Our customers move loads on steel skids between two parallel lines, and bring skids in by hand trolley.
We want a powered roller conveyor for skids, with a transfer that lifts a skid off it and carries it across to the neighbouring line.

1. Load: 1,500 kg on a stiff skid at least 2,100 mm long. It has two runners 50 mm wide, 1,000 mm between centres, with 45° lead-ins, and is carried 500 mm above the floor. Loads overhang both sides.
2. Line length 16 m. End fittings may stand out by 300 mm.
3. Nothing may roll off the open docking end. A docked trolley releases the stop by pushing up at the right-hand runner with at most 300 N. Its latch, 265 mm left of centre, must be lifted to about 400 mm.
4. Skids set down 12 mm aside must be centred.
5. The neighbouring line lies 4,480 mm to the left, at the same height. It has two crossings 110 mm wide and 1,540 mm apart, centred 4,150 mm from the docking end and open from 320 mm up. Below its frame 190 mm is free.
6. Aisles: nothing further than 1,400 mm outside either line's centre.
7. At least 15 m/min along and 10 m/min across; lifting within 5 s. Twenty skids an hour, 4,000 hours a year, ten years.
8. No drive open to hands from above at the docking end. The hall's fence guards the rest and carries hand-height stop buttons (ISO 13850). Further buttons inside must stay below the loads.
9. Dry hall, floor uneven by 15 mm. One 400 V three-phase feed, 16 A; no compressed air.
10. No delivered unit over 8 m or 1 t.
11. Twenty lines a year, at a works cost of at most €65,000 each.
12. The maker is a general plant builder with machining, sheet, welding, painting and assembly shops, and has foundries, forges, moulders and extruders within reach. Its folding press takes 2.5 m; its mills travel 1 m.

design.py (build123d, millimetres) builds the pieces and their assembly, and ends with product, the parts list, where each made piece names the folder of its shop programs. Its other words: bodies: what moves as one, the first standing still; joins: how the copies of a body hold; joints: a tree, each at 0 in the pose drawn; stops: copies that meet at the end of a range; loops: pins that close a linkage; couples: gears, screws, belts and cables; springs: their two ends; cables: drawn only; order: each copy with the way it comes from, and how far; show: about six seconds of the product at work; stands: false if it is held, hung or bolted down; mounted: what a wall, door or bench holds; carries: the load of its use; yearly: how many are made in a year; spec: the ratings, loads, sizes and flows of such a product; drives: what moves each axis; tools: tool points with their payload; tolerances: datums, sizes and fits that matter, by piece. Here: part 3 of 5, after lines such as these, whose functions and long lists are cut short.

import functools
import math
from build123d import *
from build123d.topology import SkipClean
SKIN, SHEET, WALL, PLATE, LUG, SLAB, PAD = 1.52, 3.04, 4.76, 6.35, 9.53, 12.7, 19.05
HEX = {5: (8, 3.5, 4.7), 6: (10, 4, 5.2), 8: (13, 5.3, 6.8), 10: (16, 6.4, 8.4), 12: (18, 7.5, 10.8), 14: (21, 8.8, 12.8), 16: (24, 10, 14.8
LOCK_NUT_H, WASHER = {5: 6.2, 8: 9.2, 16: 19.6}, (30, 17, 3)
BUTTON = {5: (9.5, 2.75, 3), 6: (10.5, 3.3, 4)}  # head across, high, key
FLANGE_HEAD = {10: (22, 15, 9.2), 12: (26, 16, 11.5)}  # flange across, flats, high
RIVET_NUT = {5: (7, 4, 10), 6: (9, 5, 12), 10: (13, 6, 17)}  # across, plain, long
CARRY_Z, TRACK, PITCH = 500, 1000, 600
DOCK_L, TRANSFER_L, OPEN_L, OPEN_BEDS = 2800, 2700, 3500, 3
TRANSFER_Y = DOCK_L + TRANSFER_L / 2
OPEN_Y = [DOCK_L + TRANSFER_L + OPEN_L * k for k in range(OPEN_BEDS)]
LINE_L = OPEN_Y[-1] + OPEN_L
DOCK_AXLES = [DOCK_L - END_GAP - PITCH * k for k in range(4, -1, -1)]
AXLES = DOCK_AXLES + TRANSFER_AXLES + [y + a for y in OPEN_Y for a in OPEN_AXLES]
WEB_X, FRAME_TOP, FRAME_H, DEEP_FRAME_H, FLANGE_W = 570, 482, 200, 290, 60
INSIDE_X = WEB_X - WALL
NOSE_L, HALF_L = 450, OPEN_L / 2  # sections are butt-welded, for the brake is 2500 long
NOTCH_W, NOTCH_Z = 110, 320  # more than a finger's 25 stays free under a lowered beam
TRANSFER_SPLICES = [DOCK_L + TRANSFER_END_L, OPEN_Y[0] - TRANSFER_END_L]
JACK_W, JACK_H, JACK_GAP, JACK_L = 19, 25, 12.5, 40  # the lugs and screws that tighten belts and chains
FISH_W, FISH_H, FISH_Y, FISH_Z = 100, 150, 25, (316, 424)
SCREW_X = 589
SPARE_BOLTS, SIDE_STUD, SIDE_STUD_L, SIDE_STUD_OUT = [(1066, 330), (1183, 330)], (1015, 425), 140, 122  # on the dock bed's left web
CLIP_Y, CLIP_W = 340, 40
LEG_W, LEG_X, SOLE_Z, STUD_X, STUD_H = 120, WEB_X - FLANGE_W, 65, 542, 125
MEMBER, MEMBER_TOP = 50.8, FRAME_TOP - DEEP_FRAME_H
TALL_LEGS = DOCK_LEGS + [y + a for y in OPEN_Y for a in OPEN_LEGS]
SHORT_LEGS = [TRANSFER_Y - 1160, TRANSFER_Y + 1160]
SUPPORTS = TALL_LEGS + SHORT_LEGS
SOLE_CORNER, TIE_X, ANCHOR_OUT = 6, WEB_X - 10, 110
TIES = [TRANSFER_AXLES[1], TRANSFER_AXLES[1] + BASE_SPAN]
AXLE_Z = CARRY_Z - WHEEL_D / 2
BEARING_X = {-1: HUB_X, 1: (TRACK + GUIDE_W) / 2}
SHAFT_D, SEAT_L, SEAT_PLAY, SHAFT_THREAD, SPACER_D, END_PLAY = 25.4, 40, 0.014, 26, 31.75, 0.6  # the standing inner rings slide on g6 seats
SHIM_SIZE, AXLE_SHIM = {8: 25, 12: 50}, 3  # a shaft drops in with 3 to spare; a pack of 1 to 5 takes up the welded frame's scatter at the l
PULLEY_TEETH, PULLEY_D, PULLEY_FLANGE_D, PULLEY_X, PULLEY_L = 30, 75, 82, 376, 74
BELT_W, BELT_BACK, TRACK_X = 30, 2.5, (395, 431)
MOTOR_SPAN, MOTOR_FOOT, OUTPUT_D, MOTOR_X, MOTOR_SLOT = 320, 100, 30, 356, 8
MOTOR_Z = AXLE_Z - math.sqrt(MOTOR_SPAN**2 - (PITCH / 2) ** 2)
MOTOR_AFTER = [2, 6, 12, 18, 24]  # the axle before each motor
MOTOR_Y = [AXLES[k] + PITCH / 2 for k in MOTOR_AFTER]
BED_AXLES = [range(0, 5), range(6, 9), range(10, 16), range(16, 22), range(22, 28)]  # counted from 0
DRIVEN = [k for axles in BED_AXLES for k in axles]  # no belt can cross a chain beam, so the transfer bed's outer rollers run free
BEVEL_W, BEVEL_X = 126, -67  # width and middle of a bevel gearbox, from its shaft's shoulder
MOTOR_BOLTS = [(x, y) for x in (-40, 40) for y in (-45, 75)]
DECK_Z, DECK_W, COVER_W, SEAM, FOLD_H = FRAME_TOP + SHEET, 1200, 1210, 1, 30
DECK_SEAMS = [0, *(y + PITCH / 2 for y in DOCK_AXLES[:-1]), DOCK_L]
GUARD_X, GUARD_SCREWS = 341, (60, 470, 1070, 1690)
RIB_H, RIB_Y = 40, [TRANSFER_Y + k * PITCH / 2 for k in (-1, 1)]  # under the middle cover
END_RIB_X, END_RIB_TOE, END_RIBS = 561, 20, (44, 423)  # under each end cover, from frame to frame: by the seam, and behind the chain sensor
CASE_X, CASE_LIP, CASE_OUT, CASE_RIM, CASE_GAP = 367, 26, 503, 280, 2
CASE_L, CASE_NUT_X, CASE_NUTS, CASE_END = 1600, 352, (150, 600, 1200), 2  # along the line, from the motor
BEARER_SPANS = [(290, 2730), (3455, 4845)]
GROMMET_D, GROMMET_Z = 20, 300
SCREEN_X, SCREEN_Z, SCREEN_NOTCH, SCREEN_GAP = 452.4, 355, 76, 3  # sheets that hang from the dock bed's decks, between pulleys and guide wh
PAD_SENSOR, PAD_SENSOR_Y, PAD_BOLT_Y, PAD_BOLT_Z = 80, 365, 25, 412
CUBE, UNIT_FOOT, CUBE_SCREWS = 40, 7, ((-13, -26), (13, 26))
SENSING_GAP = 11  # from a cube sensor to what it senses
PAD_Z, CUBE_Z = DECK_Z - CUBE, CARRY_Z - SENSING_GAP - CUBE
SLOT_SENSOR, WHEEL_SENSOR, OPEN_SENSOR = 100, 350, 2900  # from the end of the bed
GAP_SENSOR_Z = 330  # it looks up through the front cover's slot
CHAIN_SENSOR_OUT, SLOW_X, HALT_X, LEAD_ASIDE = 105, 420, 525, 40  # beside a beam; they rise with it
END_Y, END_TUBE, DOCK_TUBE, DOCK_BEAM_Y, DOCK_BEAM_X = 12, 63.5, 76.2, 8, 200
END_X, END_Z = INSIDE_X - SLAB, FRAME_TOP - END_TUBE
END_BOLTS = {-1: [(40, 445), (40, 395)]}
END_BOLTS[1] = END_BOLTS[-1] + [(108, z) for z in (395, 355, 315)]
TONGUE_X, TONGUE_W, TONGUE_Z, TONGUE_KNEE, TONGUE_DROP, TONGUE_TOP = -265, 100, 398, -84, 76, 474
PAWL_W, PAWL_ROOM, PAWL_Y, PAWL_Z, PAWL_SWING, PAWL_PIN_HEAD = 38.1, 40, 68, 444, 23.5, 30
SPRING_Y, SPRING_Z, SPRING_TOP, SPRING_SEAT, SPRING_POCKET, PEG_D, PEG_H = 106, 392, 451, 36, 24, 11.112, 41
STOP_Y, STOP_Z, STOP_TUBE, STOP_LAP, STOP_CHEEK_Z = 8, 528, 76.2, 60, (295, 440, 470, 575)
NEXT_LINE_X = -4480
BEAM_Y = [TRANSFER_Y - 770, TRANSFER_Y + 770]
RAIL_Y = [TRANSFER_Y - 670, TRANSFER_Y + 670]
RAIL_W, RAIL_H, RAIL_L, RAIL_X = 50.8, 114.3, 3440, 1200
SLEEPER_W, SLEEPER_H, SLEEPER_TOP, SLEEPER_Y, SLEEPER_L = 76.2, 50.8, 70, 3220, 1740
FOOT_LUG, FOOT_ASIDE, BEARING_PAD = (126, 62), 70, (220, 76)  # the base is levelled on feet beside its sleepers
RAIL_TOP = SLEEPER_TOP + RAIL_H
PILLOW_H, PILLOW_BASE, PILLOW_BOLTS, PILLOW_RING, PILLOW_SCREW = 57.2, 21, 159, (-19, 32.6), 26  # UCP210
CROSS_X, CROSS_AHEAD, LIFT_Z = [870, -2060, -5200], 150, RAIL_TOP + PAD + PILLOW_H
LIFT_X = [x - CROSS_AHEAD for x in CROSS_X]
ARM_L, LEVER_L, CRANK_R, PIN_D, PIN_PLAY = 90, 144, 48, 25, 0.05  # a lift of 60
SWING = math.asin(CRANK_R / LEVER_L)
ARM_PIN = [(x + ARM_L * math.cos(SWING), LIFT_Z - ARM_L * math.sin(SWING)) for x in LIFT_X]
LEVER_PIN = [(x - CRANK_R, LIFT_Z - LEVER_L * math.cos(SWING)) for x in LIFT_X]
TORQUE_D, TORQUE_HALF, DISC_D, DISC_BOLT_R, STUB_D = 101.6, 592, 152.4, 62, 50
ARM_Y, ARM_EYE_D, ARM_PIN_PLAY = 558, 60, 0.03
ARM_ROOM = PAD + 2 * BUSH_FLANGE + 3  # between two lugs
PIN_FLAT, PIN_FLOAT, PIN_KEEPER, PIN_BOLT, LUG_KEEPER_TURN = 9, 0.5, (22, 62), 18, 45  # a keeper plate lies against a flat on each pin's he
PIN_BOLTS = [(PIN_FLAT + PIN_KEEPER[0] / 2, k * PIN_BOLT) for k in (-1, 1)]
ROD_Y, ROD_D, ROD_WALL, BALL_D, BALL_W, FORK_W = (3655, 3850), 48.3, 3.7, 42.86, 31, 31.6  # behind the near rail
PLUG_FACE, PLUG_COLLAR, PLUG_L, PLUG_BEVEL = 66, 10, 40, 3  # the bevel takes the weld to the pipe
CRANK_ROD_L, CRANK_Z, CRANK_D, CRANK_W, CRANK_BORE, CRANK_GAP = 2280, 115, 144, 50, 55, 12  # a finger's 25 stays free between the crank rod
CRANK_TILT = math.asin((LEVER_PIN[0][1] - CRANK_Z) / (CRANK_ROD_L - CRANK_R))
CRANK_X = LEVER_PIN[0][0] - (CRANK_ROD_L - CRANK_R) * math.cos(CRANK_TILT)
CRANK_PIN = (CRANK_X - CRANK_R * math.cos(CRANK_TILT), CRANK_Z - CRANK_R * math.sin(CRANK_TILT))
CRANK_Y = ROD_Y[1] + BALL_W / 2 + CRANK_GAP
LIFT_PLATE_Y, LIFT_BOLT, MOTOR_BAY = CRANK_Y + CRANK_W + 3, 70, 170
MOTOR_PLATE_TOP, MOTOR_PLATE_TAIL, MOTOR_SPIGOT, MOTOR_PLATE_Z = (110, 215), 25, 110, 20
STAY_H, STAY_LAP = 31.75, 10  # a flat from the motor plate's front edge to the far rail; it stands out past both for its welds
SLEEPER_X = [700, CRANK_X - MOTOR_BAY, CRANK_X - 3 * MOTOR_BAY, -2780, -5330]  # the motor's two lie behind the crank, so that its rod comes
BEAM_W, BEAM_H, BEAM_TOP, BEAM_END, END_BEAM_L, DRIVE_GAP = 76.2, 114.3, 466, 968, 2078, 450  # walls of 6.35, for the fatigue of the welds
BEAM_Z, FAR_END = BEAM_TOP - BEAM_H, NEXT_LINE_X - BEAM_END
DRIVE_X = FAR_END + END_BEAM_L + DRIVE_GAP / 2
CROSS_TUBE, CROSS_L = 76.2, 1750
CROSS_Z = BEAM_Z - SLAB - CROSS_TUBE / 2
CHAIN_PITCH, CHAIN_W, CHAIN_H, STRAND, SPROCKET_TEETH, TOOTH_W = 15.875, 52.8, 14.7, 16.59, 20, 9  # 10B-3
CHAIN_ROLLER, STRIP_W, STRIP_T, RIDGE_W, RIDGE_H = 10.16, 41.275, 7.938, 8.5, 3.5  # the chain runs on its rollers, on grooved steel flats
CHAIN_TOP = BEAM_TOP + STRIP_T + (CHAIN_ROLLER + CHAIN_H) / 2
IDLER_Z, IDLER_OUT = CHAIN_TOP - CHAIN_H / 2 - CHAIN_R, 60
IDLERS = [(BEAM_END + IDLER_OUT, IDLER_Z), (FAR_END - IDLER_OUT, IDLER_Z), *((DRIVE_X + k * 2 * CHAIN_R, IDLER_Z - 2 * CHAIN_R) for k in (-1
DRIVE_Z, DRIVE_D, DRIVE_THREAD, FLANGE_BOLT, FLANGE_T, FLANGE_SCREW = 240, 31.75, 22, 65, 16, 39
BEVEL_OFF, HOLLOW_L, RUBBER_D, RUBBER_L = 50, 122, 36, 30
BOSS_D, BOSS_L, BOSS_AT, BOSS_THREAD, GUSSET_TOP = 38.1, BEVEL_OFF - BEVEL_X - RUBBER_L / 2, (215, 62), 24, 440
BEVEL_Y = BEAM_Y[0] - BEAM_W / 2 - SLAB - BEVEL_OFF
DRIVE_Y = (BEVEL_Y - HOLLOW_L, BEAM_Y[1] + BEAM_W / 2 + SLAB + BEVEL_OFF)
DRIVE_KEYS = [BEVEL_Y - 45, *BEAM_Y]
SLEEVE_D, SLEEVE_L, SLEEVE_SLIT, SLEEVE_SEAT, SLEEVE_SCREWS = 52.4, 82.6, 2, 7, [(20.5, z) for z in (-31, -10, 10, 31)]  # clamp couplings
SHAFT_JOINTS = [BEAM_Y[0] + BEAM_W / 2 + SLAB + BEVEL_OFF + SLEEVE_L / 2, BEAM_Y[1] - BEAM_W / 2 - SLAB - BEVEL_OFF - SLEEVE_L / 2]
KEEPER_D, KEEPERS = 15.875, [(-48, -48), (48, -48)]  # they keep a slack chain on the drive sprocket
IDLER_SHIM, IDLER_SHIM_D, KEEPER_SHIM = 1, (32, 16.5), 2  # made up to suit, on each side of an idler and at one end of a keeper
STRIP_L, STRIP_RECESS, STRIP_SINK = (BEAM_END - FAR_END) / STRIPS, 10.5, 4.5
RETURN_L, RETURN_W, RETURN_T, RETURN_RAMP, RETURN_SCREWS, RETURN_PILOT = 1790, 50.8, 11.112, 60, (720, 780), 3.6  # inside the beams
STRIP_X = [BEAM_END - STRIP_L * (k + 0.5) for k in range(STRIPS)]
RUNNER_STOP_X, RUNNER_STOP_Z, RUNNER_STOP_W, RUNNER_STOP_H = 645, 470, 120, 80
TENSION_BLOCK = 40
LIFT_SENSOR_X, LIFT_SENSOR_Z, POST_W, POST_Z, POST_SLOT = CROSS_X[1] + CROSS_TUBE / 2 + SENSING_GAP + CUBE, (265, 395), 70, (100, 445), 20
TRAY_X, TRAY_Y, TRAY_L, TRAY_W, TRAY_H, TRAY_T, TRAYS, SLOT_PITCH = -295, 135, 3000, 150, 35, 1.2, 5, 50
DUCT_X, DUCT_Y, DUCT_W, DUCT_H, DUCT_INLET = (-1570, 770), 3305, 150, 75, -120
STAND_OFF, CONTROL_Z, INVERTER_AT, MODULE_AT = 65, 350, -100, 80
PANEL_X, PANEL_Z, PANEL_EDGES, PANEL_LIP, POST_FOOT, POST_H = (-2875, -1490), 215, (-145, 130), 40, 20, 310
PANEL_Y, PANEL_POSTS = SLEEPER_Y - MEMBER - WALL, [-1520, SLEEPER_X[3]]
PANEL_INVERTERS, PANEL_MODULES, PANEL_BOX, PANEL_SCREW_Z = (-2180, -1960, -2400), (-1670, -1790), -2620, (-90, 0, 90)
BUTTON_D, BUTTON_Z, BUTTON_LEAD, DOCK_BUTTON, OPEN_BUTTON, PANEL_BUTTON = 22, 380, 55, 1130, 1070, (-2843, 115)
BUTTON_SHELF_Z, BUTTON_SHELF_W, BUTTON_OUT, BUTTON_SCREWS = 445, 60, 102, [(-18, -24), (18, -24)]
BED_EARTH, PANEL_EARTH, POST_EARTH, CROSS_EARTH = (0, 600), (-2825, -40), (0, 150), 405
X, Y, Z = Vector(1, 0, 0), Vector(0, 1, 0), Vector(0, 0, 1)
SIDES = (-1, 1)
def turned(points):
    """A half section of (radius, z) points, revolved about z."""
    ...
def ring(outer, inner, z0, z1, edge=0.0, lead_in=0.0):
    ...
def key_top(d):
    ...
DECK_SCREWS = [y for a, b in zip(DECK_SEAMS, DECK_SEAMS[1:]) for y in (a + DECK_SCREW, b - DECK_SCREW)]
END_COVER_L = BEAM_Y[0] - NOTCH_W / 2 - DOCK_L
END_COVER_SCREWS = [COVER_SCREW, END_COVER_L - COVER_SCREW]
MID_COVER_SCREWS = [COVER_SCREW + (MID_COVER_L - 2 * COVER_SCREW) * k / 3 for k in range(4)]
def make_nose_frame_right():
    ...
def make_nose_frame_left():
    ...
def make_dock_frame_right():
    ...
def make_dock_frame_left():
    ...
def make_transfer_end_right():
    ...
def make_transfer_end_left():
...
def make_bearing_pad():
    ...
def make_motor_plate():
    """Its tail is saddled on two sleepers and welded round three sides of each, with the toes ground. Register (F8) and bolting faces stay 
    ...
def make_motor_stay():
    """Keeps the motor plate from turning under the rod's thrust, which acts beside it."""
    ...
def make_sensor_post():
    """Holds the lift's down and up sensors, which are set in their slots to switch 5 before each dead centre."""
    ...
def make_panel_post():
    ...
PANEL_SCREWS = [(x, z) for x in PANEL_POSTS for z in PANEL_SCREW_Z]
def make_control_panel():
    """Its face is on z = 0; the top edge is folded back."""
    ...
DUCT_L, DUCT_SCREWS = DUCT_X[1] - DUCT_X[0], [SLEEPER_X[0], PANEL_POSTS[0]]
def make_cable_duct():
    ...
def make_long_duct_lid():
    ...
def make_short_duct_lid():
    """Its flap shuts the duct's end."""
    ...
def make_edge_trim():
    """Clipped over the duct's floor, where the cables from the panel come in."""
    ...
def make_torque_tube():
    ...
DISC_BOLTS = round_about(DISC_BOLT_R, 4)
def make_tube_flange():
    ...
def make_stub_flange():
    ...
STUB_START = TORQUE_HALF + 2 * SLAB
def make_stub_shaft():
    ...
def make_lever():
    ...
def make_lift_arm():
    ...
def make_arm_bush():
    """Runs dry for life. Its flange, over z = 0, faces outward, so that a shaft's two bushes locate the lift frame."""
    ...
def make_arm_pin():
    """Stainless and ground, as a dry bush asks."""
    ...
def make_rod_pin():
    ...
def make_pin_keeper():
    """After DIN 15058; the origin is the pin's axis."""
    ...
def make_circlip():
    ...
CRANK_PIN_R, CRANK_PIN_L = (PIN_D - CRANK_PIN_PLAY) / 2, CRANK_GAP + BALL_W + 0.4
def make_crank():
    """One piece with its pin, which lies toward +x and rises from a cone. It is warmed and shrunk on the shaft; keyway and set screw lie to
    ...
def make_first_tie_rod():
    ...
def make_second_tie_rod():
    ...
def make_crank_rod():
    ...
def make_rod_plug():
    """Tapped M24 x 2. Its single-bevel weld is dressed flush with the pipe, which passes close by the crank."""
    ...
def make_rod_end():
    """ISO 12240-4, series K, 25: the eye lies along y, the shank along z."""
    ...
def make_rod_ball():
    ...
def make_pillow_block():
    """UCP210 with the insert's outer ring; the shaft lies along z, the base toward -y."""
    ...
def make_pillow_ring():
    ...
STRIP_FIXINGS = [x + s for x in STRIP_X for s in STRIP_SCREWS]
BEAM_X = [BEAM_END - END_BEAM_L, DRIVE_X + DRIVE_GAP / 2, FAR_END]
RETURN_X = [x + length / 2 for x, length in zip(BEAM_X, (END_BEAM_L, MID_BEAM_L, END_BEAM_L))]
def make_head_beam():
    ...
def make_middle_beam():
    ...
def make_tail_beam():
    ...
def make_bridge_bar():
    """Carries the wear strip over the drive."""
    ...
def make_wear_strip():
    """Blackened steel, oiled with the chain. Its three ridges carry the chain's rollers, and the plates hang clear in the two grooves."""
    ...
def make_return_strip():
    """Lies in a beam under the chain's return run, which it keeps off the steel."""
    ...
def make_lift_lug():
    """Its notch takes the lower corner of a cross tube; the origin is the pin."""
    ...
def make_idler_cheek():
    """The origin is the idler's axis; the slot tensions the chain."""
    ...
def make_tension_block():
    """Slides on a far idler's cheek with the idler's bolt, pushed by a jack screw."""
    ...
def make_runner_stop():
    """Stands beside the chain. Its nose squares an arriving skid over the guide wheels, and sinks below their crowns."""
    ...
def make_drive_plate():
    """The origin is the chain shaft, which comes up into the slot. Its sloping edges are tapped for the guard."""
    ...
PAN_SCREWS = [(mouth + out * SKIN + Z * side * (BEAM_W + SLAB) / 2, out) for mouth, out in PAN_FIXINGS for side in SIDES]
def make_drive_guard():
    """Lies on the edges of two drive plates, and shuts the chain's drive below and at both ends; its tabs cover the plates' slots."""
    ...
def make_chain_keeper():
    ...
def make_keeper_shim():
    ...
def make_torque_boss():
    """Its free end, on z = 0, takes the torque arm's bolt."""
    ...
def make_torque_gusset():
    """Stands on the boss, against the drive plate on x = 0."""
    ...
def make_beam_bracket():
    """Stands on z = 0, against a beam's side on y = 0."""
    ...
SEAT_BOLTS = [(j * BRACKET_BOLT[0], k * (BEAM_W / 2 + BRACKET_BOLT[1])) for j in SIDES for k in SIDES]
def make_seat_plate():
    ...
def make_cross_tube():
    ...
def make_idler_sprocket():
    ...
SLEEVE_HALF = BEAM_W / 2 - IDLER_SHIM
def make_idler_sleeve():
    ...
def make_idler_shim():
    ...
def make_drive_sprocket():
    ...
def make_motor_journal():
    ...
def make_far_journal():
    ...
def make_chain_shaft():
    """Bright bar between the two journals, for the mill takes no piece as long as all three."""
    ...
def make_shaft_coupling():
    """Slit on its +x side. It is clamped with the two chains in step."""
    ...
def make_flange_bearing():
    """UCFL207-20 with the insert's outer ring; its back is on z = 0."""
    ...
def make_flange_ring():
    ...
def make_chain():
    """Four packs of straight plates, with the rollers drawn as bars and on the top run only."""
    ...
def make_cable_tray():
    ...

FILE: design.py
# Fasteners


AXLE_BOLT_L, MOTOR_BOLT_L = 25, 25


def shank(d, length):
    return turned([(0, -length), (d / 2 - 0.6, -length), (d / 2, 0.6 - length), (d / 2, 0), (0, 0)])


def hexagon(flats, height):
    with BuildPart() as piece:
        with BuildSketch():
            RegularPolygon(flats / 2, 6, major_radius=False)
        extrude(amount=height)
    return piece.part


def hex_bolt(d, length):
    with BuildPart() as piece:
        add(hexagon(*HEX[d][:2]))
        add(shank(d, length))
    return piece.part


def flange_bolt(d, length):
    """DIN 6921: the flange spans the slot, and its teeth lock it. The teeth are left off."""
    across, flats, high = FLANGE_HEAD[d]
    with BuildPart() as piece:
        add(turned([(0, 0), (across / 2, 0), (across / 2, 0.15 * d), (flats / 2, d / 3), (0, d / 3)]))
        add(hexagon(flats, high))
        add(shank(d, length))
    return piece.part


def make_axle_bolt():
    return flange_bolt(12, AXLE_BOLT_L)


def nut(d):
    with BuildPart() as piece:
        add(hexagon(HEX[d][0], HEX[d][2]))
        Hole(d / 2)
    return piece.part


def lock_nut(d):
    with BuildPart() as piece:
        add(nut(d))
        add(ring(0.9 * HEX[d][0], d, HEX[d][2], LOCK_NUT_H[d]))
    return piece.part


def rivet_nut(d):
    """Flush with the wall, on z = 0. The bulge that setting raises behind the wall is left off."""
    across, plain, long = RIVET_NUT[d]
    return turned([(across / 2 + 0.02, 0), (across / 2 + 0.02, -long), (d / 2, -long), (d / 2, -plain), (d / 2 + 0.25, -plain), (d / 2 + 0.25, 0)])


def socket_screw(head, d, length, key_size):
    """head: its half section, from the shank to the axis."""
    with BuildPart() as piece:
        add(turned([(0, -length), (d / 2 - 0.6, -length), (d / 2, 0.6 - length), *head]))
        with Locations((0, 0, head[-1][1] - d / 3)):
            add(hexagon(key_size, d), mode=Mode.SUBTRACT)
    return piece.part


def button_screw(d, length):
    across, high, key_size = BUTTON[d]
    return socket_screw([(d / 2, 0), (across / 2, 0), (across / 2, 0.15 * high), (0.4 * across, 0.64 * high), (0.24 * across, high), (0, high)], d, length, key_size)


def make_return_screw():
    return turned([(0, -16), (0.5, -16), (2.4, -12), (2.4, 0), (4.55, 0), (4.55, 2.3), (3, 4), (0, 4)])


def cap_screw(length, d=5):
    r = 0.75 * d + 0.5
    return socket_screw([(d / 2, 0), (r, 0), (r, d - 0.5), (r - 0.4, d), (0, d)], d, length, d - 1)


def set_screw(d, length):
    return socket_screw([(d / 2, 0), (0, 0)], d, length, d / 2)


# Places


def at(origin, up=Z, x=None):
    """A piece's origin, its z and its x."""
    return Plane(origin, x_dir=x, z_dir=up).location


def along_x(x, y, z):
    """The piece's x, y, z lie along y, z, x."""
    return at((x, y, z), X, Y)


def along_y(x, y, z, way=1):
    """The piece's y points up, its z along the line."""
    return at((x, y, z), Y * way, X * -way)


def upright(x, y, z, t, way=X):
    """A plate t thick in the plane of the beams, with its middle at y."""
    normal = Vector(way).cross(Z)
    return at(Vector(x, y, z) - normal * t / 2, normal, way)


def handed(side, x, y, z):
    """On the right as drawn, on the left turned about z."""
    return Location((side * x, y, z), (0, 0, 0 if side > 0 else 180))


def slanted(x, y, z, angle, up=Y):
    """The piece's x lies at that angle above +x, its z along the line."""
    return at((x, y, z), up, (math.cos(angle), 0, math.sin(angle)))


def on(places, points, z=0.0, up=Z):
    """Screws on each of the places."""
    return [place * at((x, y, z), up) for place in places for x, y in points]


def anchor_way(side, y):
    """A foot's plate points aslant into the bed, where it is drilled for before the rollers go in."""
    return X if side > 0 and y in TALL_LEGS else Vector(-side, math.copysign(1, TRANSFER_Y - y)).normalized()


def belt_place(a, b, track):
    return at((TRACK_X[track % 2], *a), X, (0, b[0] - a[0], b[1] - a[1]))


# The drive runs from each motor to its two neighbours, and on from axle to axle.
LINKS = []  # driver, follower, track
for axles, before in zip(BED_AXLES, MOTOR_AFTER):
    LINKS += [(k + 1, k, before - k) for k in range(before - 1, axles[0] - 1, -1)] + [(k - 1, k, k - before) for k in range(before + 2, axles[-1] + 1)]
MOTOR_LINKS = [(bed, before + k, k) for bed, before in enumerate(MOTOR_AFTER) for k in (0, 1)]
# Jack screws, from the tip to the tail. A roller's stands on the side of its motor, against the pull of the belts
JACKS = [(bed, AXLES[k], math.copysign(1, MOTOR_Y[bed] - AXLES[k])) for bed, axles in enumerate(BED_AXLES) for k in axles]
JACK_PLACES = [at((INSIDE_X - JACK_W / 2, y + way * SPACER_D / 2, AXLE_Z), Y * way, X) for _, y, way in JACKS]

WHEEL_PLACES = {side: [at((side * TRACK / 2, y, AXLE_Z), X * side) for y in AXLES] for side in SIDES}
ROLLER_ENDS = [(side, y) for y in AXLES for side in SIDES]
FEET = [(side, y) for y in SUPPORTS for side in SIDES]
COUPLINGS = [(side, y) for y in (DOCK_L, *OPEN_Y) for side in SIDES]
BASE_FEET = [(k, side, math.copysign(1, x)) for k, x in enumerate(SLEEPER_X) for side in SIDES]  # sleeper, rail, and the way along x
BASE_STUDS = [Vector(SLEEPER_X[k] + way * FOOT_ASIDE, RAIL_Y[side > 0] + side * (RAIL_W + FOOT_LUG[1]) / 2, 0) for k, side, way in BASE_FEET]
CASE_FIXINGS = [(CASE_NUT_X, y + a) for y in OPEN_Y for a in CASE_SCREWS]
# Stop buttons: in the dock bed's web, then on a shelf on each open bed and on the transfer's panel
BUTTON_SHELF_PLACES = [*(Pos(-WEB_X, y + OPEN_BUTTON, BUTTON_SHELF_Z) for y in OPEN_Y), at((PANEL_BUTTON[0], PANEL_Y, PANEL_Z + PANEL_BUTTON[1]), Z, Y)]
BUTTON_PLACES = [at((WEB_X, DOCK_BUTTON, BUTTON_Z), X), *(p * Pos(-BUTTON_OUT, 0, 0) for p in BUTTON_SHELF_PLACES)]
CASE_ENDS = [*(y + OPEN_MOTOR + k * (CASE_L - CASE_END) for y in OPEN_Y for k in SIDES), BEARER_SPANS[0][1] - CASE_END]
MOTOR_PLACES = [Pos(MOTOR_X, y, MOTOR_Z) for y in MOTOR_Y]
OUTPUT_PLACES = [at((PULLEY_X, y, MOTOR_Z), X, Z) for y in MOTOR_Y]
BASE_PLACES = [Pos(MOTOR_X + BEVEL_X, y, MOTOR_Z - MOTOR_FOOT) for y in MOTOR_Y]
SIDE_BEDS = [0, 2, 3, 4]  # those that carry their own controls
BRACKET_PLACES = [at((-WEB_X, MOTOR_Y[bed], CONTROL_Z), -X, -Y) for bed in SIDE_BEDS]
PANEL_PLACE = at((0, PANEL_Y, PANEL_Z), -Y, X)
INVERTER_PLACES = [p * Pos(INVERTER_AT, 0, STAND_OFF) for p in BRACKET_PLACES] + [PANEL_PLACE * Pos(x, 0, 0) for x in PANEL_INVERTERS]
MODULE_PLACES = [p * Pos(MODULE_AT, 0, STAND_OFF) for p in BRACKET_PLACES] + [PANEL_PLACE * Pos(x, 0, 0) for x in PANEL_MODULES]
BOX_PLACE = PANEL_PLACE * Pos(PANEL_BOX, 0, 0)

# Cube sensors under the left runner: bed, y, and the way that the lead leaves
BED_SENSORS = [(1, DOCK_L + WHEEL_SENSOR, 1), (1, OPEN_Y[0] - WHEEL_SENSOR, -1), (1, OPEN_Y[0] - SLOT_SENSOR, -1), *((2 + k, y + OPEN_SENSOR, -1) for k, y in enumerate(OPEN_Y))]
# Cube sensors on the beams: beam
CHAIN_SENSORS = [(0, SLOW_X), (0, HALT_X), (1, TRACK / 2), (0, NEXT_LINE_X - SLOW_X), (0, NEXT_LINE_X - HALT_X)]
BEAM_SHELF_PLACES = [at((x, BEAM_Y[k] + SIDES[k] * BEAM_W / 2, CHAIN_TOP - SENSING_GAP - CUBE), Z, Y * -SIDES[k]) for k, x in CHAIN_SENSORS]
SENSOR_POST_PLACE = at((LIFT_SENSOR_X + PLATE, RAIL_Y[0] + RAIL_W / 2 + POST_W / 2, 0), -X, -Y)
CUBE_PLACES = [at((-TRACK / 2, y, CUBE_Z), Z, X * way) for _, y, way in BED_SENSORS] + [p * Pos(BEAM_SPOT, 0, 0) * Rot(0, 0, -90) for p in BEAM_SHELF_PLACES]
LIFT_CUBE_PLACES = [SENSOR_POST_PLACE * Pos(0, z, PLATE) * Rot(0, 0, turn) for z, turn in zip(LIFT_SENSOR_Z, (180, 0))]
PAD_PLACES = [Pos(side * TRACK / 2, PAD_SENSOR_Y, PAD_Z) for side in SIDES]
GAP_PLACE = Pos(-TRACK / 2, DOCK_L + SLOT_SENSOR, GAP_SENSOR_Z)
SHELVES = [*((bed, y, CUBE_Z) for bed, y, _ in BED_SENSORS), (1, DOCK_L + SLOT_SENSOR, GAP_SENSOR_Z)]
# Earth lugs: the five beds, the panel, the transfer's base, the lift frame
EARTH_PLACES = [*(p * Pos(BED_EARTH) * Rot(0, 0, 90) for p in BASE_PLACES), PANEL_PLACE * Pos(PANEL_EARTH) * Rot(0, 0, 180), SENSOR_POST_PLACE * Pos(*POST_EARTH, PLATE) * Rot(0, 0, 180),
                at((CROSS_X[1], TRANSFER_Y - CROSS_L / 2 + CROSS_EARTH, CROSS_Z + CROSS_TUBE / 2), Z, -Y)]

COVER_Y = [DOCK_L, BEAM_Y[0] + NOTCH_W / 2, OPEN_Y[0] - END_COVER_L]
END_RIB_Y = [seam + way * y for seam, way in ((DOCK_L, 1), (OPEN_Y[0], -1)) for y in END_RIBS]
COVER_SCREWS = [(side * SCREW_X, y + a) for y, screws in zip(COVER_Y, (END_COVER_SCREWS, MID_COVER_SCREWS, END_COVER_SCREWS)) for a in screws for side in SIDES]
COVER_SCREWS += [(SCREW_X, y + half + a) for y in OPEN_Y for half in (0, HALF_L) for a in GUARD_SCREWS]
TRAY_SCREWS = [y for y in sorted(SUPPORTS + TIES) if y < TRAY_Y + TRAYS * TRAY_L and abs((y - TRAY_Y) % SLOT_PITCH - SLOT_PITCH / 2) <= 12]  # where a slot lies over a support

ARM_ANGLE, LEVER_ANGLE = -SWING, -math.pi / 2 - SWING
SHAFT_ENDS = [(k, side) for k in range(3) for side in SIDES]
STUB_PLACES = [slanted(LIFT_X[k], TRANSFER_Y + side * STUB_START, LIFT_Z, ARM_ANGLE, Y * side) for k, side in SHAFT_ENDS]
ARM_PLACES = [slanted(LIFT_X[k], TRANSFER_Y + side * ARM_Y - PAD / 2, LIFT_Z, ARM_ANGLE) for k, side in SHAFT_ENDS]
ARM_PINS = [(ARM_PIN[k][0], TRANSFER_Y + side * ARM_Y, ARM_PIN[k][1], side) for k, side in SHAFT_ENDS]
PILLOW_PLACES = [along_y(LIFT_X[k], RAIL_Y[side > 0], LIFT_Z, side) for k, side in SHAFT_ENDS]

PILLOW_SEATS = [p * at((k * PILLOW_BOLTS / 2, PILLOW_BASE - PILLOW_H, 0), Y) for p in PILLOW_PLACES for k in SIDES]
FORKS = [(0, ROD_Y[1]), (0, ROD_Y[0]), (1, ROD_Y[0]), (1, ROD_Y[1]), (2, ROD_Y[1])]  # shaft, y: in the order of the rod ends
EYES = [Vector(CRANK_PIN[0], ROD_Y[1], CRANK_PIN[1]), *(Vector(LEVER_PIN[k][0], y, LEVER_PIN[k][1]) for k, y in FORKS)]
EYE_PLACES = [at(eye, way, Y.cross(way)) for k, eye in enumerate(EYES) for way in [(EYES[k ^ 1] - eye).normalized()]]
# Link pins, the arms' and then the rods': the face under the head, with x toward the keeper
PIN_PLACES = [slanted(x, y - side * (ARM_ROOM / 2 + LUG), z, math.radians(LUG_KEEPER_TURN), Y * -side) for x, y, z, side in ARM_PINS]
PIN_PLACES += [slanted(eye.X, eye.Y - FORK_W / 2 - SLAB, eye.Z, LEVER_ANGLE + math.pi, -Y) for eye in EYES[1:]]
CRANK_PLACE = slanted(CRANK_X, CRANK_Y, CRANK_Z, CRANK_TILT + math.pi)
LIFT_OUTPUT_PLACE = slanted(CRANK_X, CRANK_Y + CRANK_W, CRANK_Z, CRANK_TILT, -Y)
BEAM_SIDES = [(y, side) for y in BEAM_Y for side in SIDES]
SEAT_PLACES = [Pos(x, y, BEAM_Z - SLAB) for x in CROSS_X for y in BEAM_Y]
IDLER_AXES = [(x, y, z) for y in BEAM_Y for x, z in IDLERS]
IDLER_WAYS = [X, -X, -Z, -Z] * len(BEAM_Y)  # from where each goes in
IDLER_GRIPS = [BEAM_W / 2 + t for _ in BEAM_Y for t in (LUG + WASHER[2], LUG + PAD, SLAB, SLAB)]
FIXED_IDLERS, FAR_IDLERS = ([n for n in range(len(IDLER_AXES)) if (n % 4 == 1) == far] for far in (False, True))
TENSION_PLACES = [at((IDLERS[1][0] + TENSION_BLOCK / 2, y + side * (BEAM_W / 2 + LUG + JACK_W / 2), IDLER_Z), X, Y) for y, side in BEAM_SIDES]
KEEPER_AXES = [(DRIVE_X + x, y, DRIVE_Z + z) for y in BEAM_Y for x, z in KEEPERS]
PAN_PLACES = [along_y(DRIVE_X, y, DRIVE_Z, -1) for y in BEAM_Y]
FLANGE_PLACES = [along_y(DRIVE_X, y + side * (BEAM_W / 2 + SLAB), DRIVE_Z, side) for y, side in BEAM_SIDES]
CHAIN_MOTOR_PLACE = at((DRIVE_X, BEVEL_Y, DRIVE_Z), Z, Y)
BOSS_X, BOSS_Y, BOSS_Z = DRIVE_X + BOSS_AT[0], BEVEL_Y + BEVEL_OFF - BOSS_L, DRIVE_Z + BOSS_AT[1]


# Caps: the tube's piece and copy, the middle of its open end, and the way out
CAPS = {
    "Tube cap": [*(("Frame tie", k, (side * TIE_X, y, MEMBER_TOP - MEMBER / 2), X * side) for k, y in enumerate(TIES) for side in SIDES),
                 *(("Panel post", k, (x, SLEEPER_Y - MEMBER / 2, POST_FOOT + POST_H), Z) for k, x in enumerate(PANEL_POSTS))],
    "Rail cap": [("Base rail", 2 * k + (side < 0), (RAIL_X + (side - 1) * RAIL_L, y, RAIL_TOP - RAIL_H / 2), X * side) for k, y in enumerate(RAIL_Y) for side in SIDES],
    "Sleeper cap": [*(("Sleeper", k, (x, SLEEPER_Y + (side > 0) * SLEEPER_L, SLEEPER_TOP - SLEEPER_H / 2), Y * side) for k, x in enumerate(SLEEPER_X) for side in SIDES if side > 0 or x not in PANEL_POSTS),
                    ("Panel arm", 0, (PANEL_POSTS[0], SLEEPER_Y + PANEL_ARM_L, SLEEPER_TOP - SLEEPER_H / 2), Y)],
}


def cap_places(cap):
    return [at(end, way, X if way.X == 0 else Y) for _, _, end, way in CAPS[cap]]


def on_beam(x, y, side, z, t=SLAB, way=X):
    """A plate on one side of a beam."""
    return upright(x, y + side * (BEAM_W + t) / 2, z, t, way)


def on_chain_shaft(y):
    return at((DRIVE_X, y, DRIVE_Z), Y, -Z)


if __name__ == "__main__":
    frame_at = lambda side, y: Pos(side * WEB_X, y, FRAME_TOP)
    leg_at = lambda side, y, z: at((side * LEG_X, y, z), Z, Y * -side)
    copies_at = lambda piece, places: [place * piece for place in places]
    m8x20, m10x25, m12x20, m5x8, m6x16, m5x12 = hex_bolt(8, 20), hex_bolt(10, 25), hex_bolt(12, 20), button_screw(5, 8), button_screw(6, 16), cap_screw(12)
    assembly = Compound(children=[
        # Bed frames
        frame_at(-1, 0) * make_nose_frame_left(),  # Nose frame left-1
        frame_at(1, 0) * make_nose_frame_right(),  # Nose frame right-1
        frame_at(-1, NOSE_L) * make_dock_frame_left(),  # Dock frame left-1
        frame_at(1, NOSE_L) * make_dock_frame_right(),  # Dock frame right-1
        *copies_at(make_transfer_end_left(), [frame_at(-1, DOCK_L), frame_at(1, OPEN_Y[0]) * Rot(0, 0, 180)]),  # Transfer end left
        *copies_at(make_transfer_end_right(), [frame_at(1, DOCK_L), frame_at(-1, OPEN_Y[0]) * Rot(0, 0, 180)]),  # Transfer end right
        *copies_at(make_transfer_frame(), [frame_at(-1, TRANSFER_SPLICES[1]) * Rot(0, 0, 180), frame_at(1, TRANSFER_SPLICES[0])]),  # Transfer frame
        *copies_at(make_front_frame_left(), [frame_at(-1, y) for y in OPEN_Y]),  # Front frame left
        *copies_at(make_front_frame_right(), [frame_at(1, y) for y in OPEN_Y]),  # Front frame right
        *copies_at(make_rear_frame_left(), [frame_at(-1, y + HALF_L) for y in OPEN_Y]),  # Rear frame left
        *copies_at(make_rear_frame_right(), [frame_at(1, y + HALF_L) for y in OPEN_Y]),  # Rear frame right
        *copies_at(make_fish_plate(), [along_x(side * (INSIDE_X - SLAB / 2) - SLAB / 2, y, FISH_MID) for side, y in COUPLINGS]),  # Fish plate
        *copies_at(m12x20, [at((side * WEB_X, y + k * FISH_Y, z), X * side) for side, y in COUPLINGS for k in SIDES for z in FISH_Z]),  # Coupling bolt
        *copies_at(make_leg(), [leg_at(side, y, SOLE_Z + PAD) for y in TALL_LEGS for side in SIDES]),  # Leg
        *copies_at(make_short_leg(), [leg_at(side, y, SOLE_Z + PAD) for y in SHORT_LEGS for side in SIDES]),  # Short leg
        *copies_at(make_sole_plate(), [leg_at(side, y, SOLE_Z) for side, y in FEET]),  # Sole plate
        *copies_at(make_levelling_foot(), [*(at((side * STUD_X, y, 0), Z, anchor_way(side, y)) for side, y in FEET), *(at(p, Z, Y * side) for p, (_, side, _) in zip(BASE_STUDS, BASE_FEET))]),  # Levelling foot
        *copies_at(nut(16), [*(Pos(side * STUD_X, y, SOLE_Z + PAD) for side, y in FEET), *(Pos(p + Z * (SLEEPER_TOP + PAD)) for p in BASE_STUDS)]),  # Foot nut
        *copies_at(make_cross_member(), [along_x(-LEG_X, y, MEMBER_TOP - MEMBER / 2) for y in SUPPORTS]),  # Cross member
        *copies_at(make_frame_tie(), [along_x(-TIE_X, y, MEMBER_TOP - MEMBER / 2) for y in TIES]),  # Frame tie
        *copies_at(make_motor_base(), BASE_PLACES),  # Motor base
        make_deck_bearer(),  # Deck bearer-1
        make_cover_bearer(),  # Cover bearer-1
        *copies_at(make_front_belt_case(), [Pos(0, y + OPEN_MOTOR, 0) for y in OPEN_Y]),  # Front belt case
        *copies_at(make_rear_belt_case(), [Pos(0, y + OPEN_MOTOR, 0) for y in OPEN_Y]),  # Rear belt case
        *copies_at(make_case_end(), [upright(0, y, 0, SKIN) for y in CASE_ENDS]),  # Case end
        *copies_at(make_deep_case_end(), [upright(0, y - k * CASE_END, 0, SKIN) for y, k in zip(BEARER_SPANS[1], SIDES)]),  # Deep case end
        make_case_nose(),  # Case nose-1
        along_x(SCREEN_X, DOCK_AXLES[0], AXLE_Z) * make_screen_sill(),  # Screen sill-1
        *copies_at(make_grommet(), [at((CASE_X - SKIN, y, GROMMET_Z), -X) for y in GROMMET_Y]),  # Grommet
        *copies_at(rivet_nut(5), [Pos(x, y, FRAME_TOP) for x, y in CASE_FIXINGS]),  # Case nut
        *copies_at(make_jack_lug(), [p * Pos(0, 0, JACK_GAP) for p in JACK_PLACES]),  # Jack lug
        *copies_at(set_screw(8, JACK_L), [p * Pos(0, 0, JACK_L) for p in JACK_PLACES + TENSION_PLACES]),  # Jack screw with thread lock
        handed(-1, WEB_X, CLIP_Y, FRAME_TOP - FRAME_H) * make_frame_clip(),  # Frame clip-1
        *copies_at(m8x20, [at((-WEB_X, y, z), -X) for y, z in SPARE_BOLTS]),  # Web bolt
        *copies_at(lock_nut(8), [at((-INSIDE_X, y, z), X) for y, z in SPARE_BOLTS]),  # Web nut
        at((-WEB_X - SIDE_STUD_OUT, *SIDE_STUD), -X) * hex_bolt(8, SIDE_STUD_L),  # Side stud-1
        *copies_at(nut(8), [at((-WEB_X, *SIDE_STUD), -X), at((-INSIDE_X, *SIDE_STUD), X)]),  # Stud nut
        *copies_at(make_control_bracket(), BRACKET_PLACES),  # Control bracket
        *copies_at(make_sensor_shelf(), [handed(-1, INSIDE_X, y, z) for _, y, z in SHELVES]),  # Sensor shelf
        *copies_at(make_pad_shelf(), [handed(side, INSIDE_X, PAD_SENSOR_Y, PAD_Z) for side in SIDES]),  # Pad shelf
        *copies_at(m8x20, [at((side * WEB_X, PAD_SENSOR_Y + k * PAD_BOLT_Y, PAD_BOLT_Z), X * side) for side in SIDES for k in SIDES]),  # Shelf bolt
        *copies_at(lock_nut(8), [at((side * (INSIDE_X - WALL), PAD_SENSOR_Y + k * PAD_BOLT_Y, PAD_BOLT_Z), X * -side) for side in SIDES for k in SIDES]),  # Shelf nut
        # Rollers and their drives
        *copies_at(make_plain_wheel(), WHEEL_PLACES[-1]),  # Plain wheel
        *copies_at(make_flanged_wheel(), WHEEL_PLACES[1]),  # Flanged wheel
        *copies_at(make_roller_tube(), [along_x(0, y, AXLE_Z) for y in AXLES]),  # Roller tube
        *copies_at(make_roller_pulley(), [along_x(PULLEY_X, AXLES[k], AXLE_Z) for k in DRIVEN]),  # Roller pulley
        *copies_at(make_roller_shaft(), [along_x(AXLE_SHIM / 2, y, AXLE_Z) for y in AXLES]),  # Roller shaft
        *copies_at(make_axle_shim(), [along_x(-INSIDE_X, y, AXLE_Z) for y in AXLES]),  # Axle shim
        *copies_at(make_inner_ring(), [at((side * BEARING_X[side], y, AXLE_Z), X * -side) for side, y in ROLLER_ENDS]),  # Bearing inner ring
        *copies_at(make_outer_ring(), [at((side * BEARING_X[side], y, AXLE_Z), X * -side) for side, y in ROLLER_ENDS]),  # Bearing outer ring
        *copies_at(make_spacer(), [at((-BEARING_X[-1], y, AXLE_Z), -X) for y in AXLES]),  # Spacer
        *copies_at(make_drive_spacer(), [at((BEARING_X[1], y, AXLE_Z), X) for y in AXLES]),  # Drive spacer
        *copies_at(make_axle_bolt(), [at((side * WEB_X, y, AXLE_Z), X * side) for side, y in ROLLER_ENDS]),  # Axle bolt
        *copies_at(make_roller_belt(), [belt_place((AXLES[a], AXLE_Z), (AXLES[b], AXLE_Z), track) for a, b, track in LINKS]),  # Roller belt
        *copies_at(make_motor_belt(), [belt_place((MOTOR_Y[bed], MOTOR_Z), (AXLES[b], AXLE_Z), track) for bed, b, track in MOTOR_LINKS]),  # Motor belt
        *copies_at(make_bed_gear_motor(), MOTOR_PLACES),  # Bed gear motor
        *copies_at(make_bed_motor_shaft(), OUTPUT_PLACES),  # Bed motor shaft
        *copies_at(make_pulley_key(), [p * Pos(0, 0, BED_SHAFT_L / 2) for p in OUTPUT_PLACES]),  # Pulley key
        *copies_at(make_motor_pulley(), OUTPUT_PLACES),  # Motor pulley
        *copies_at(make_end_washer(), [p * Pos(0, 0, PULLEY_L) for p in OUTPUT_PLACES]),  # End washer
        *copies_at(m10x25, [*(p * Pos(0, 0, PULLEY_L + WALL) for p in OUTPUT_PLACES), along_y(DRIVE_X, DRIVE_Y[0] - 10, DRIVE_Z, -1)]),  # Shaft end bolt with thread lock
        *copies_at(flange_bolt(10, MOTOR_BOLT_L), on(BASE_PLACES, MOTOR_BOLTS, -WALL, -Z)),  # Motor bolt with thread lock
        # Decks
        Pos(0, 0, DECK_Z) * make_front_deck(),  # Front deck-1
        *copies_at(make_deck_panel(), [Pos(0, y, DECK_Z) for y in DECK_SEAMS[1:4]]),  # Deck panel
        Pos(0, DECK_SEAMS[4], DECK_Z) * make_rear_deck(),  # Rear deck-1
        along_x(SCREEN_X, DOCK_AXLES[0], AXLE_Z) * make_front_belt_screen(),  # Front belt screen-1
        *copies_at(make_belt_screen(), [along_x(SCREEN_X, y, AXLE_Z) for y in DOCK_AXLES[1:4]]),  # Belt screen
        along_x(SCREEN_X, DOCK_AXLES[4], AXLE_Z) * make_rear_belt_screen(),  # Rear belt screen-1
        *copies_at(m5x8, [Pos(side * SCREW_X, y, DECK_Z) for y in DECK_SCREWS for side in SIDES]),  # Deck screw
        Pos(0, COVER_Y[0], DECK_Z) * make_front_cover(),  # Front cover-1
        Pos(0, COVER_Y[1], DECK_Z) * make_middle_cover(),  # Middle cover-1
        *copies_at(make_cover_rib(), [upright(0, y, FRAME_TOP, WALL) for y in RIB_Y]),  # Cover rib
        Pos(0, COVER_Y[2], DECK_Z) * make_rear_cover(),  # Rear cover-1
        *copies_at(make_end_cover_rib(), [upright(0, y, FRAME_TOP, WALL) for y in END_RIB_Y]),  # End cover rib
        *copies_at(make_front_guard(), [Pos(0, y, DECK_Z) for y in OPEN_Y]),  # Front guard
        *copies_at(make_rear_guard(), [Pos(0, y + HALF_L, DECK_Z) for y in OPEN_Y]),  # Rear guard
        *copies_at(m5x8, [Pos(x, y, DECK_Z) for x, y in COVER_SCREWS]),  # Cover screw
        *copies_at(button_screw(5, 16), [Pos(x, y, DECK_Z) for x, y in CASE_FIXINGS]),  # Case screw
        # The two ends
        along_x(-END_X, END_Y + END_TUBE / 2, END_Z + END_TUBE / 2) * make_end_member(),  # End member-1
        along_x(DOCK_BEAM_X, DOCK_BEAM_Y + DOCK_TUBE / 2, END_Z - DOCK_TUBE / 2) * make_dock_beam(),  # Dock beam-1
        along_x(DOCK_BEAM_X - PLATE, 0, 0) * make_dock_cheek(),  # Dock cheek-1
        *copies_at(make_end_plate(), [along_x(x, 0, 0) for x in (-INSIDE_X, END_X)]),  # End plate
        *copies_at(m12x20, [at((side * WEB_X, y, z), X * side) for side in SIDES for y, z in END_BOLTS[side]]),  # End bolt
        *copies_at(make_pawl_cheek(), [along_x(x, 0, 0) for x in (CHEEK_X, TRACK / 2 + PAWL_ROOM / 2)]),  # Pawl cheek
        along_x(TRACK / 2 - PAWL_W / 2, 0, 0) * make_pawl(),  # Pawl-1
        along_x(PAWL_SHOULDER, PAWL_Y, PAWL_Z) * make_pawl_pin(),  # Pawl pin-1
        Pos(TRACK / 2, SPRING_Y, SPRING_Z) * make_pawl_spring(),  # Pawl spring-1
        Pos(TRACK / 2, DOCK_BEAM_Y + DOCK_TUBE, SPRING_Z - LUG) * make_spring_seat(),  # Spring seat-1
        Pos(TRACK / 2, SPRING_Y, SPRING_Z) * make_spring_peg(),  # Spring peg-1
        Pos(TONGUE_X, 0, 0) * make_tongue(),  # Tongue-1
        *copies_at(make_stop_cheek(), [along_x(x, LINE_L, 0) for x in (-INSIDE_X, END_X)]),  # Stop cheek
        along_x(-END_X, LINE_L + STOP_Y + STOP_TUBE / 2, STOP_Z) * make_stop_beam(),  # Stop beam-1
        *copies_at(rivet_nut(10), [at((side * TRACK / 2, LINE_L + STOP_Y, STOP_Z), -Y) for side in SIDES]),  # Buffer nut
        *copies_at(make_buffer(), [at((side * TRACK / 2, LINE_L + STOP_Y, STOP_Z), -Y) for side in SIDES]),  # Buffer
        *copies_at(m12x20, [at((side * WEB_X, LINE_L - FISH_Y, z), X * side) for side in SIDES for z in FISH_Z]),  # Stop bolt
        # Chain transfer: base
        *copies_at(make_base_rail(), [along_x(RAIL_X - k * RAIL_L, y, RAIL_TOP - RAIL_H / 2) for y in RAIL_Y for k in (1, 2)]),  # Base rail
        *copies_at(make_sleeper(), [along_y(x, SLEEPER_Y, SLEEPER_TOP - SLEEPER_H / 2) for x in SLEEPER_X]),  # Sleeper
        along_y(PANEL_POSTS[0], SLEEPER_Y, SLEEPER_TOP - SLEEPER_H / 2) * make_panel_arm(),  # Panel arm-1
        *copies_at(make_foot_lug(), [at(p + Z * SLEEPER_TOP, Z, X * way) for p, (_, _, way) in zip(BASE_STUDS, BASE_FEET)]),  # Foot lug
        *copies_at(make_bearing_pad(), [Pos(LIFT_X[k], RAIL_Y[side > 0], RAIL_TOP) for k, side in SHAFT_ENDS]),  # Bearing pad
        upright(CRANK_X, LIFT_PLATE_Y + PAD / 2, CRANK_Z, PAD) * make_motor_plate(),  # Motor plate-1
        along_y(CRANK_X + MOTOR_PLATE_TOP[0] + SLAB / 2, LIFT_PLATE_Y - STAY_LAP, SLEEPER_TOP - STAY_H / 2) * make_motor_stay(),  # Motor stay-1
        SENSOR_POST_PLACE * make_sensor_post(),  # Sensor post-1
        *copies_at(make_panel_post(), [Pos(x, SLEEPER_Y - MEMBER / 2, POST_FOOT) for x in PANEL_POSTS]),  # Panel post
        *copies_at(rivet_nut(6), on([PANEL_PLACE], PANEL_SCREWS, -WALL)),  # Panel nut
        PANEL_PLACE * make_control_panel(),  # Control panel-1
        Pos(0, DUCT_Y, SLEEPER_TOP) * make_cable_duct(),  # Cable duct-1
        Pos(0, DUCT_Y, SLEEPER_TOP + DUCT_H + SKIN) * make_long_duct_lid(),  # Long duct lid-1
        Pos(0, DUCT_Y, SLEEPER_TOP + DUCT_H + SKIN) * make_short_duct_lid(),  # Short duct lid-1
        Pos(DUCT_X[0], DUCT_Y, SLEEPER_TOP) * make_edge_trim(),  # Edge trim-1
        *copies_at(m5x8, [Pos(x, DUCT_Y, SLEEPER_TOP + SKIN) for x in DUCT_SCREWS]),  # Duct screw
        # Chain transfer: lift
        Pos(CRANK_X, LIFT_PLATE_Y + PAD, CRANK_Z) * make_lift_gear_motor(),  # Lift gear motor-1
        LIFT_OUTPUT_PLACE * make_lift_motor_shaft(),  # Lift motor shaft-1
        *copies_at(hex_bolt(12, 40), [at((CRANK_X + x, LIFT_PLATE_Y, CRANK_Z + z), -Y) for x, z in LIFT_BOLTS]),  # Lift motor bolt
        LIFT_OUTPUT_PLACE * Pos(0, 0, LIFT_SHAFT_L / 2) * make_crank_key(),  # Crank key-1
        CRANK_PLACE * make_crank(),  # Crank-1
        CRANK_PLACE * at((-key_top(CRANK_BORE) - 12, 0, CRANK_W / 2), -X) * set_screw(10, 12),  # Hub screw with thread lock-1
        *copies_at(make_torque_tube(), [along_y(x, TRANSFER_Y, LIFT_Z) for x in LIFT_X]),  # Torque tube
        *copies_at(make_tube_flange(), [p * Pos(0, 0, -2 * SLAB) for p in STUB_PLACES]),  # Tube flange
        *copies_at(make_stub_flange(), [p * Pos(0, 0, -SLAB) for p in STUB_PLACES]),  # Stub flange
        *copies_at(make_stub_shaft(), STUB_PLACES),  # Stub shaft
        *copies_at(hex_bolt(12, 25), on(STUB_PLACES, DISC_BOLTS)),  # Flange bolt
        *copies_at(make_lever(), [slanted(LIFT_X[k], y + side * (FORK_W + SLAB) / 2 - SLAB / 2, LIFT_Z, LEVER_ANGLE) for k, y in FORKS for side in SIDES]),  # Lever
        *copies_at(make_pillow_block(), PILLOW_PLACES),  # Pillow block
        *copies_at(make_pillow_ring(), PILLOW_PLACES),  # Pillow block ring
        *copies_at(set_screw(8, 8), [p * at((0, STUB_D / 2 + 8, PILLOW_SCREW), Y) for p in PILLOW_PLACES]),  # Pillow ring screw
        *copies_at(ring(*WASHER[:2], 0, WASHER[2]), PILLOW_SEATS),  # Pillow block washer
        *copies_at(hex_bolt(16, 40), [p * Pos(0, 0, WASHER[2]) for p in PILLOW_SEATS]),  # Pillow block bolt
        *copies_at(make_lift_arm(), ARM_PLACES),  # Lift arm
        *copies_at(make_arm_bush(), [at((x, y + side * PAD / 2, z), Y * side) for x, y, z, side in ARM_PINS]),  # Arm bush
        *copies_at(make_arm_pin(), PIN_PLACES[:len(ARM_PINS)]),  # Arm pin
        EYE_PLACES[0] * make_crank_rod(),  # Crank rod-1
        EYE_PLACES[2] * make_first_tie_rod(),  # First tie rod-1
        EYE_PLACES[4] * make_second_tie_rod(),  # Second tie rod-1
        *copies_at(make_rod_plug(), [p * Pos(0, 0, PLUG_FACE) for p in EYE_PLACES]),  # Rod plug
        *copies_at(nut(24), [p * Pos(0, 0, PLUG_FACE - HEX[24][2]) for p in EYE_PLACES]),  # Rod nut
        *copies_at(make_rod_end(), EYE_PLACES),  # Rod end
        *copies_at(make_rod_ball(), [at(eye, Y) for eye in EYES]),  # Rod end ball
        *copies_at(make_rod_pin(), PIN_PLACES[len(ARM_PINS):]),  # Rod pin
        *copies_at(make_pin_keeper(), PIN_PLACES),  # Pin keeper
        *copies_at(hex_bolt(8, 16), on(PIN_PLACES, PIN_BOLTS, PLATE)),  # Pin bolt with thread lock
        CRANK_PLACE * at((CRANK_R, 0, -CRANK_PIN_L), -Z) * make_circlip(),  # Circlip-1
        # Chain transfer: lift frame
        *copies_at(make_head_beam(), [along_x(BEAM_X[0], y, BEAM_TOP - BEAM_H / 2) for y in BEAM_Y]),  # Head beam
        *copies_at(make_middle_beam(), [along_x(BEAM_X[1], y, BEAM_TOP - BEAM_H / 2) for y in BEAM_Y]),  # Middle beam
        *copies_at(make_tail_beam(), [along_x(BEAM_X[2], y, BEAM_TOP - BEAM_H / 2) for y in BEAM_Y]),  # Tail beam
        *copies_at(make_bridge_bar(), [Pos(DRIVE_X, y, BEAM_TOP - SLAB) for y in BEAM_Y]),  # Bridge bar

        *copies_at(make_drive_plate(), [on_beam(DRIVE_X, y, side, DRIVE_Z) for y, side in BEAM_SIDES]),  # Drive plate
        *copies_at(make_lift_lug(), [upright(x, y + k * (ARM_ROOM + LUG) / 2, z, LUG) for x, y, z, _ in ARM_PINS for k in SIDES]),  # Lift lug
        *copies_at(make_beam_shelf(), BEAM_SHELF_PLACES),  # Beam shelf
        *copies_at(make_idler_cheek(), [on_beam(x, y, side, z, LUG, way) for y, side in BEAM_SIDES for (x, z), way in zip(IDLERS, (X, -X))]),  # Idler cheek
        *copies_at(make_jack_lug(), [p * Pos(0, 0, JACK_GAP) for p in TENSION_PLACES]),  # Tension lug
        *copies_at(make_tension_block(), [along_y(IDLERS[1][0], y + side * (BEAM_W / 2 + LUG), IDLER_Z, side) for y, side in BEAM_SIDES]),  # Tension block
        *copies_at(make_runner_stop(), [on_beam(x, y, side, RUNNER_STOP_Z, LUG, way) for y, side in BEAM_SIDES for x, way in ((RUNNER_STOP_X, X), (NEXT_LINE_X - RUNNER_STOP_X, -X))]),  # Runner stop
        *copies_at(make_beam_bracket(), [at((x, y + side * BEAM_W / 2, BEAM_Z), Z, X * side) for y, side in BEAM_SIDES for x in CROSS_X]),  # Beam bracket
        at((BOSS_X, BOSS_Y, BOSS_Z), Y) * make_torque_boss(),  # Torque boss-1
        upright(BOSS_X, BOSS_Y + BOSS_L, BOSS_Z + BOSS_D / 2, LUG, Y) * make_torque_gusset(),  # Torque gusset-1
        *copies_at(make_cross_tube(), [along_y(x, TRANSFER_Y - CROSS_L / 2, CROSS_Z) for x in CROSS_X]),  # Cross tube
        *copies_at(make_seat_plate(), SEAT_PLACES),  # Seat plate
        *copies_at(hex_bolt(10, 20), on(SEAT_PLACES, SEAT_BOLTS, SLAB + WALL)),  # Seat bolt with thread lock
        *copies_at(make_wear_strip(), [Pos(x, y, BEAM_TOP) for y in BEAM_Y for x in STRIP_X]),  # Wear strip
        *copies_at(button_screw(5, 12), [Pos(x, y, BEAM_TOP + STRIP_T - STRIP_SINK) for y in BEAM_Y for x in STRIP_FIXINGS]),  # Strip screw with thread lock
        *copies_at(make_return_strip(), [Pos(x, y, BEAM_Z + PLATE) for y in BEAM_Y for x in RETURN_X]),  # Return strip
        *copies_at(make_return_screw(), [at((x + a, y, BEAM_Z), -Z) for y in BEAM_Y for x in RETURN_X for a in RETURN_SCREWS]),  # Return screw
        *copies_at(make_idler_sprocket(), [along_y(*p) for p in IDLER_AXES]),  # Idler sprocket
        *copies_at(make_idler_sleeve(), [along_y(*p) for p in IDLER_AXES]),  # Idler sleeve
        *copies_at(make_idler_shim(), [at(Vector(p) + Y * side * SLEEVE_HALF, Y * side) for p in IDLER_AXES for side in SIDES]),  # Idler shim
        *copies_at(ring(*WASHER[:2], 0, WASHER[2]), [along_y(IDLERS[0][0], y + side * (BEAM_W / 2 + LUG), IDLER_Z, side) for y, side in BEAM_SIDES]),  # Idler washer
        *copies_at(hex_bolt(16, 130), [along_y(*IDLER_AXES[n], -1) * Pos(0, 0, IDLER_GRIPS[n]) for n in FIXED_IDLERS]),  # Idler bolt
        *copies_at(hex_bolt(16, 160), [along_y(*IDLER_AXES[n], -1) * Pos(0, 0, IDLER_GRIPS[n]) for n in FAR_IDLERS]),  # Tension bolt
        *copies_at(lock_nut(16), [along_y(x, y + grip, z) for (x, y, z), grip in zip(IDLER_AXES, IDLER_GRIPS)]),  # Idler nut
        *copies_at(make_chain_keeper(), [along_y(*p) for p in KEEPER_AXES]),  # Chain keeper
        *copies_at(make_keeper_shim(), [at((x, y + BEAM_W / 2 - KEEPER_SHIM, z), Y, X) for x, y, z in KEEPER_AXES]),  # Keeper shim
        *copies_at(hex_bolt(8, 120), [along_y(x, y - BEAM_W / 2 - SLAB, z, -1) for x, y, z in KEEPER_AXES]),  # Keeper bolt
        *copies_at(lock_nut(8), [along_y(x, y + BEAM_W / 2 + SLAB, z) for x, y, z in KEEPER_AXES]),  # Keeper nut
        *copies_at(make_drive_guard(), PAN_PLACES),  # Drive guard
        *copies_at(m5x8, [p * at(head, out) for p in PAN_PLACES for head, out in PAN_SCREWS]),  # Guard screw with thread lock
        on_chain_shaft(TRANSFER_Y) * make_chain_shaft(),  # Chain shaft-1
        on_chain_shaft(DRIVE_Y[0]) * make_motor_journal(),  # Motor journal-1
        on_chain_shaft(DRIVE_Y[0]) * make_far_journal(),  # Far journal-1
        *copies_at(make_shaft_coupling(), [on_chain_shaft(y) for y in SHAFT_JOINTS]),  # Shaft coupling
        *copies_at(cap_screw(20, 6), [on_chain_shaft(y) * at((x, SLEEVE_SEAT, z), Y) for y in SHAFT_JOINTS for x, z in SLEEVE_SCREWS]),  # Clamp screw
        *copies_at(make_sprocket_key(), [on_chain_shaft(y) for y in DRIVE_KEYS]),  # Sprocket key
        *copies_at(make_drive_sprocket(), [on_chain_shaft(y) for y in BEAM_Y]),  # Drive sprocket
        *copies_at(set_screw(6, 20), [on_chain_shaft(y) * at((key_top(DRIVE_D) + 20, 0, STRAND / 2), X) for y in BEAM_Y]),  # Sprocket screw
        *copies_at(make_flange_bearing(), FLANGE_PLACES),  # Flange bearing
        *copies_at(make_flange_ring(), FLANGE_PLACES),  # Flange bearing ring
        *copies_at(set_screw(6, 8), [p * at((0, DRIVE_D / 2 + 8, FLANGE_SCREW), Y) for p in FLANGE_PLACES]),  # Flange ring screw
        *copies_at(hex_bolt(14, 30), on(FLANGE_PLACES, [(-FLANGE_BOLT, 0), (FLANGE_BOLT, 0)], FLANGE_T)),  # Drive bolt
        CHAIN_MOTOR_PLACE * make_chain_gear_motor(),  # Chain gear motor-1
        on_chain_shaft(BEVEL_Y) * make_hollow_shaft(),  # Hollow shaft-1
        at((BOSS_X, BOSS_Y, BOSS_Z), -Y) * make_torque_bush(),  # Torque bush-1
        at((BOSS_X, BOSS_Y - RUBBER_L, BOSS_Z), -Y) * hex_bolt(12, 50),  # Torque bolt with thread lock-1
        *copies_at(make_chain(), [Pos(0, y, 0) for y in BEAM_Y]),  # Chain
        # Electrics
        *copies_at(make_cable_tray(), [Pos(TRAY_X, TRAY_Y + k * TRAY_L, MEMBER_TOP) for k in range(TRAYS)]),  # Cable tray
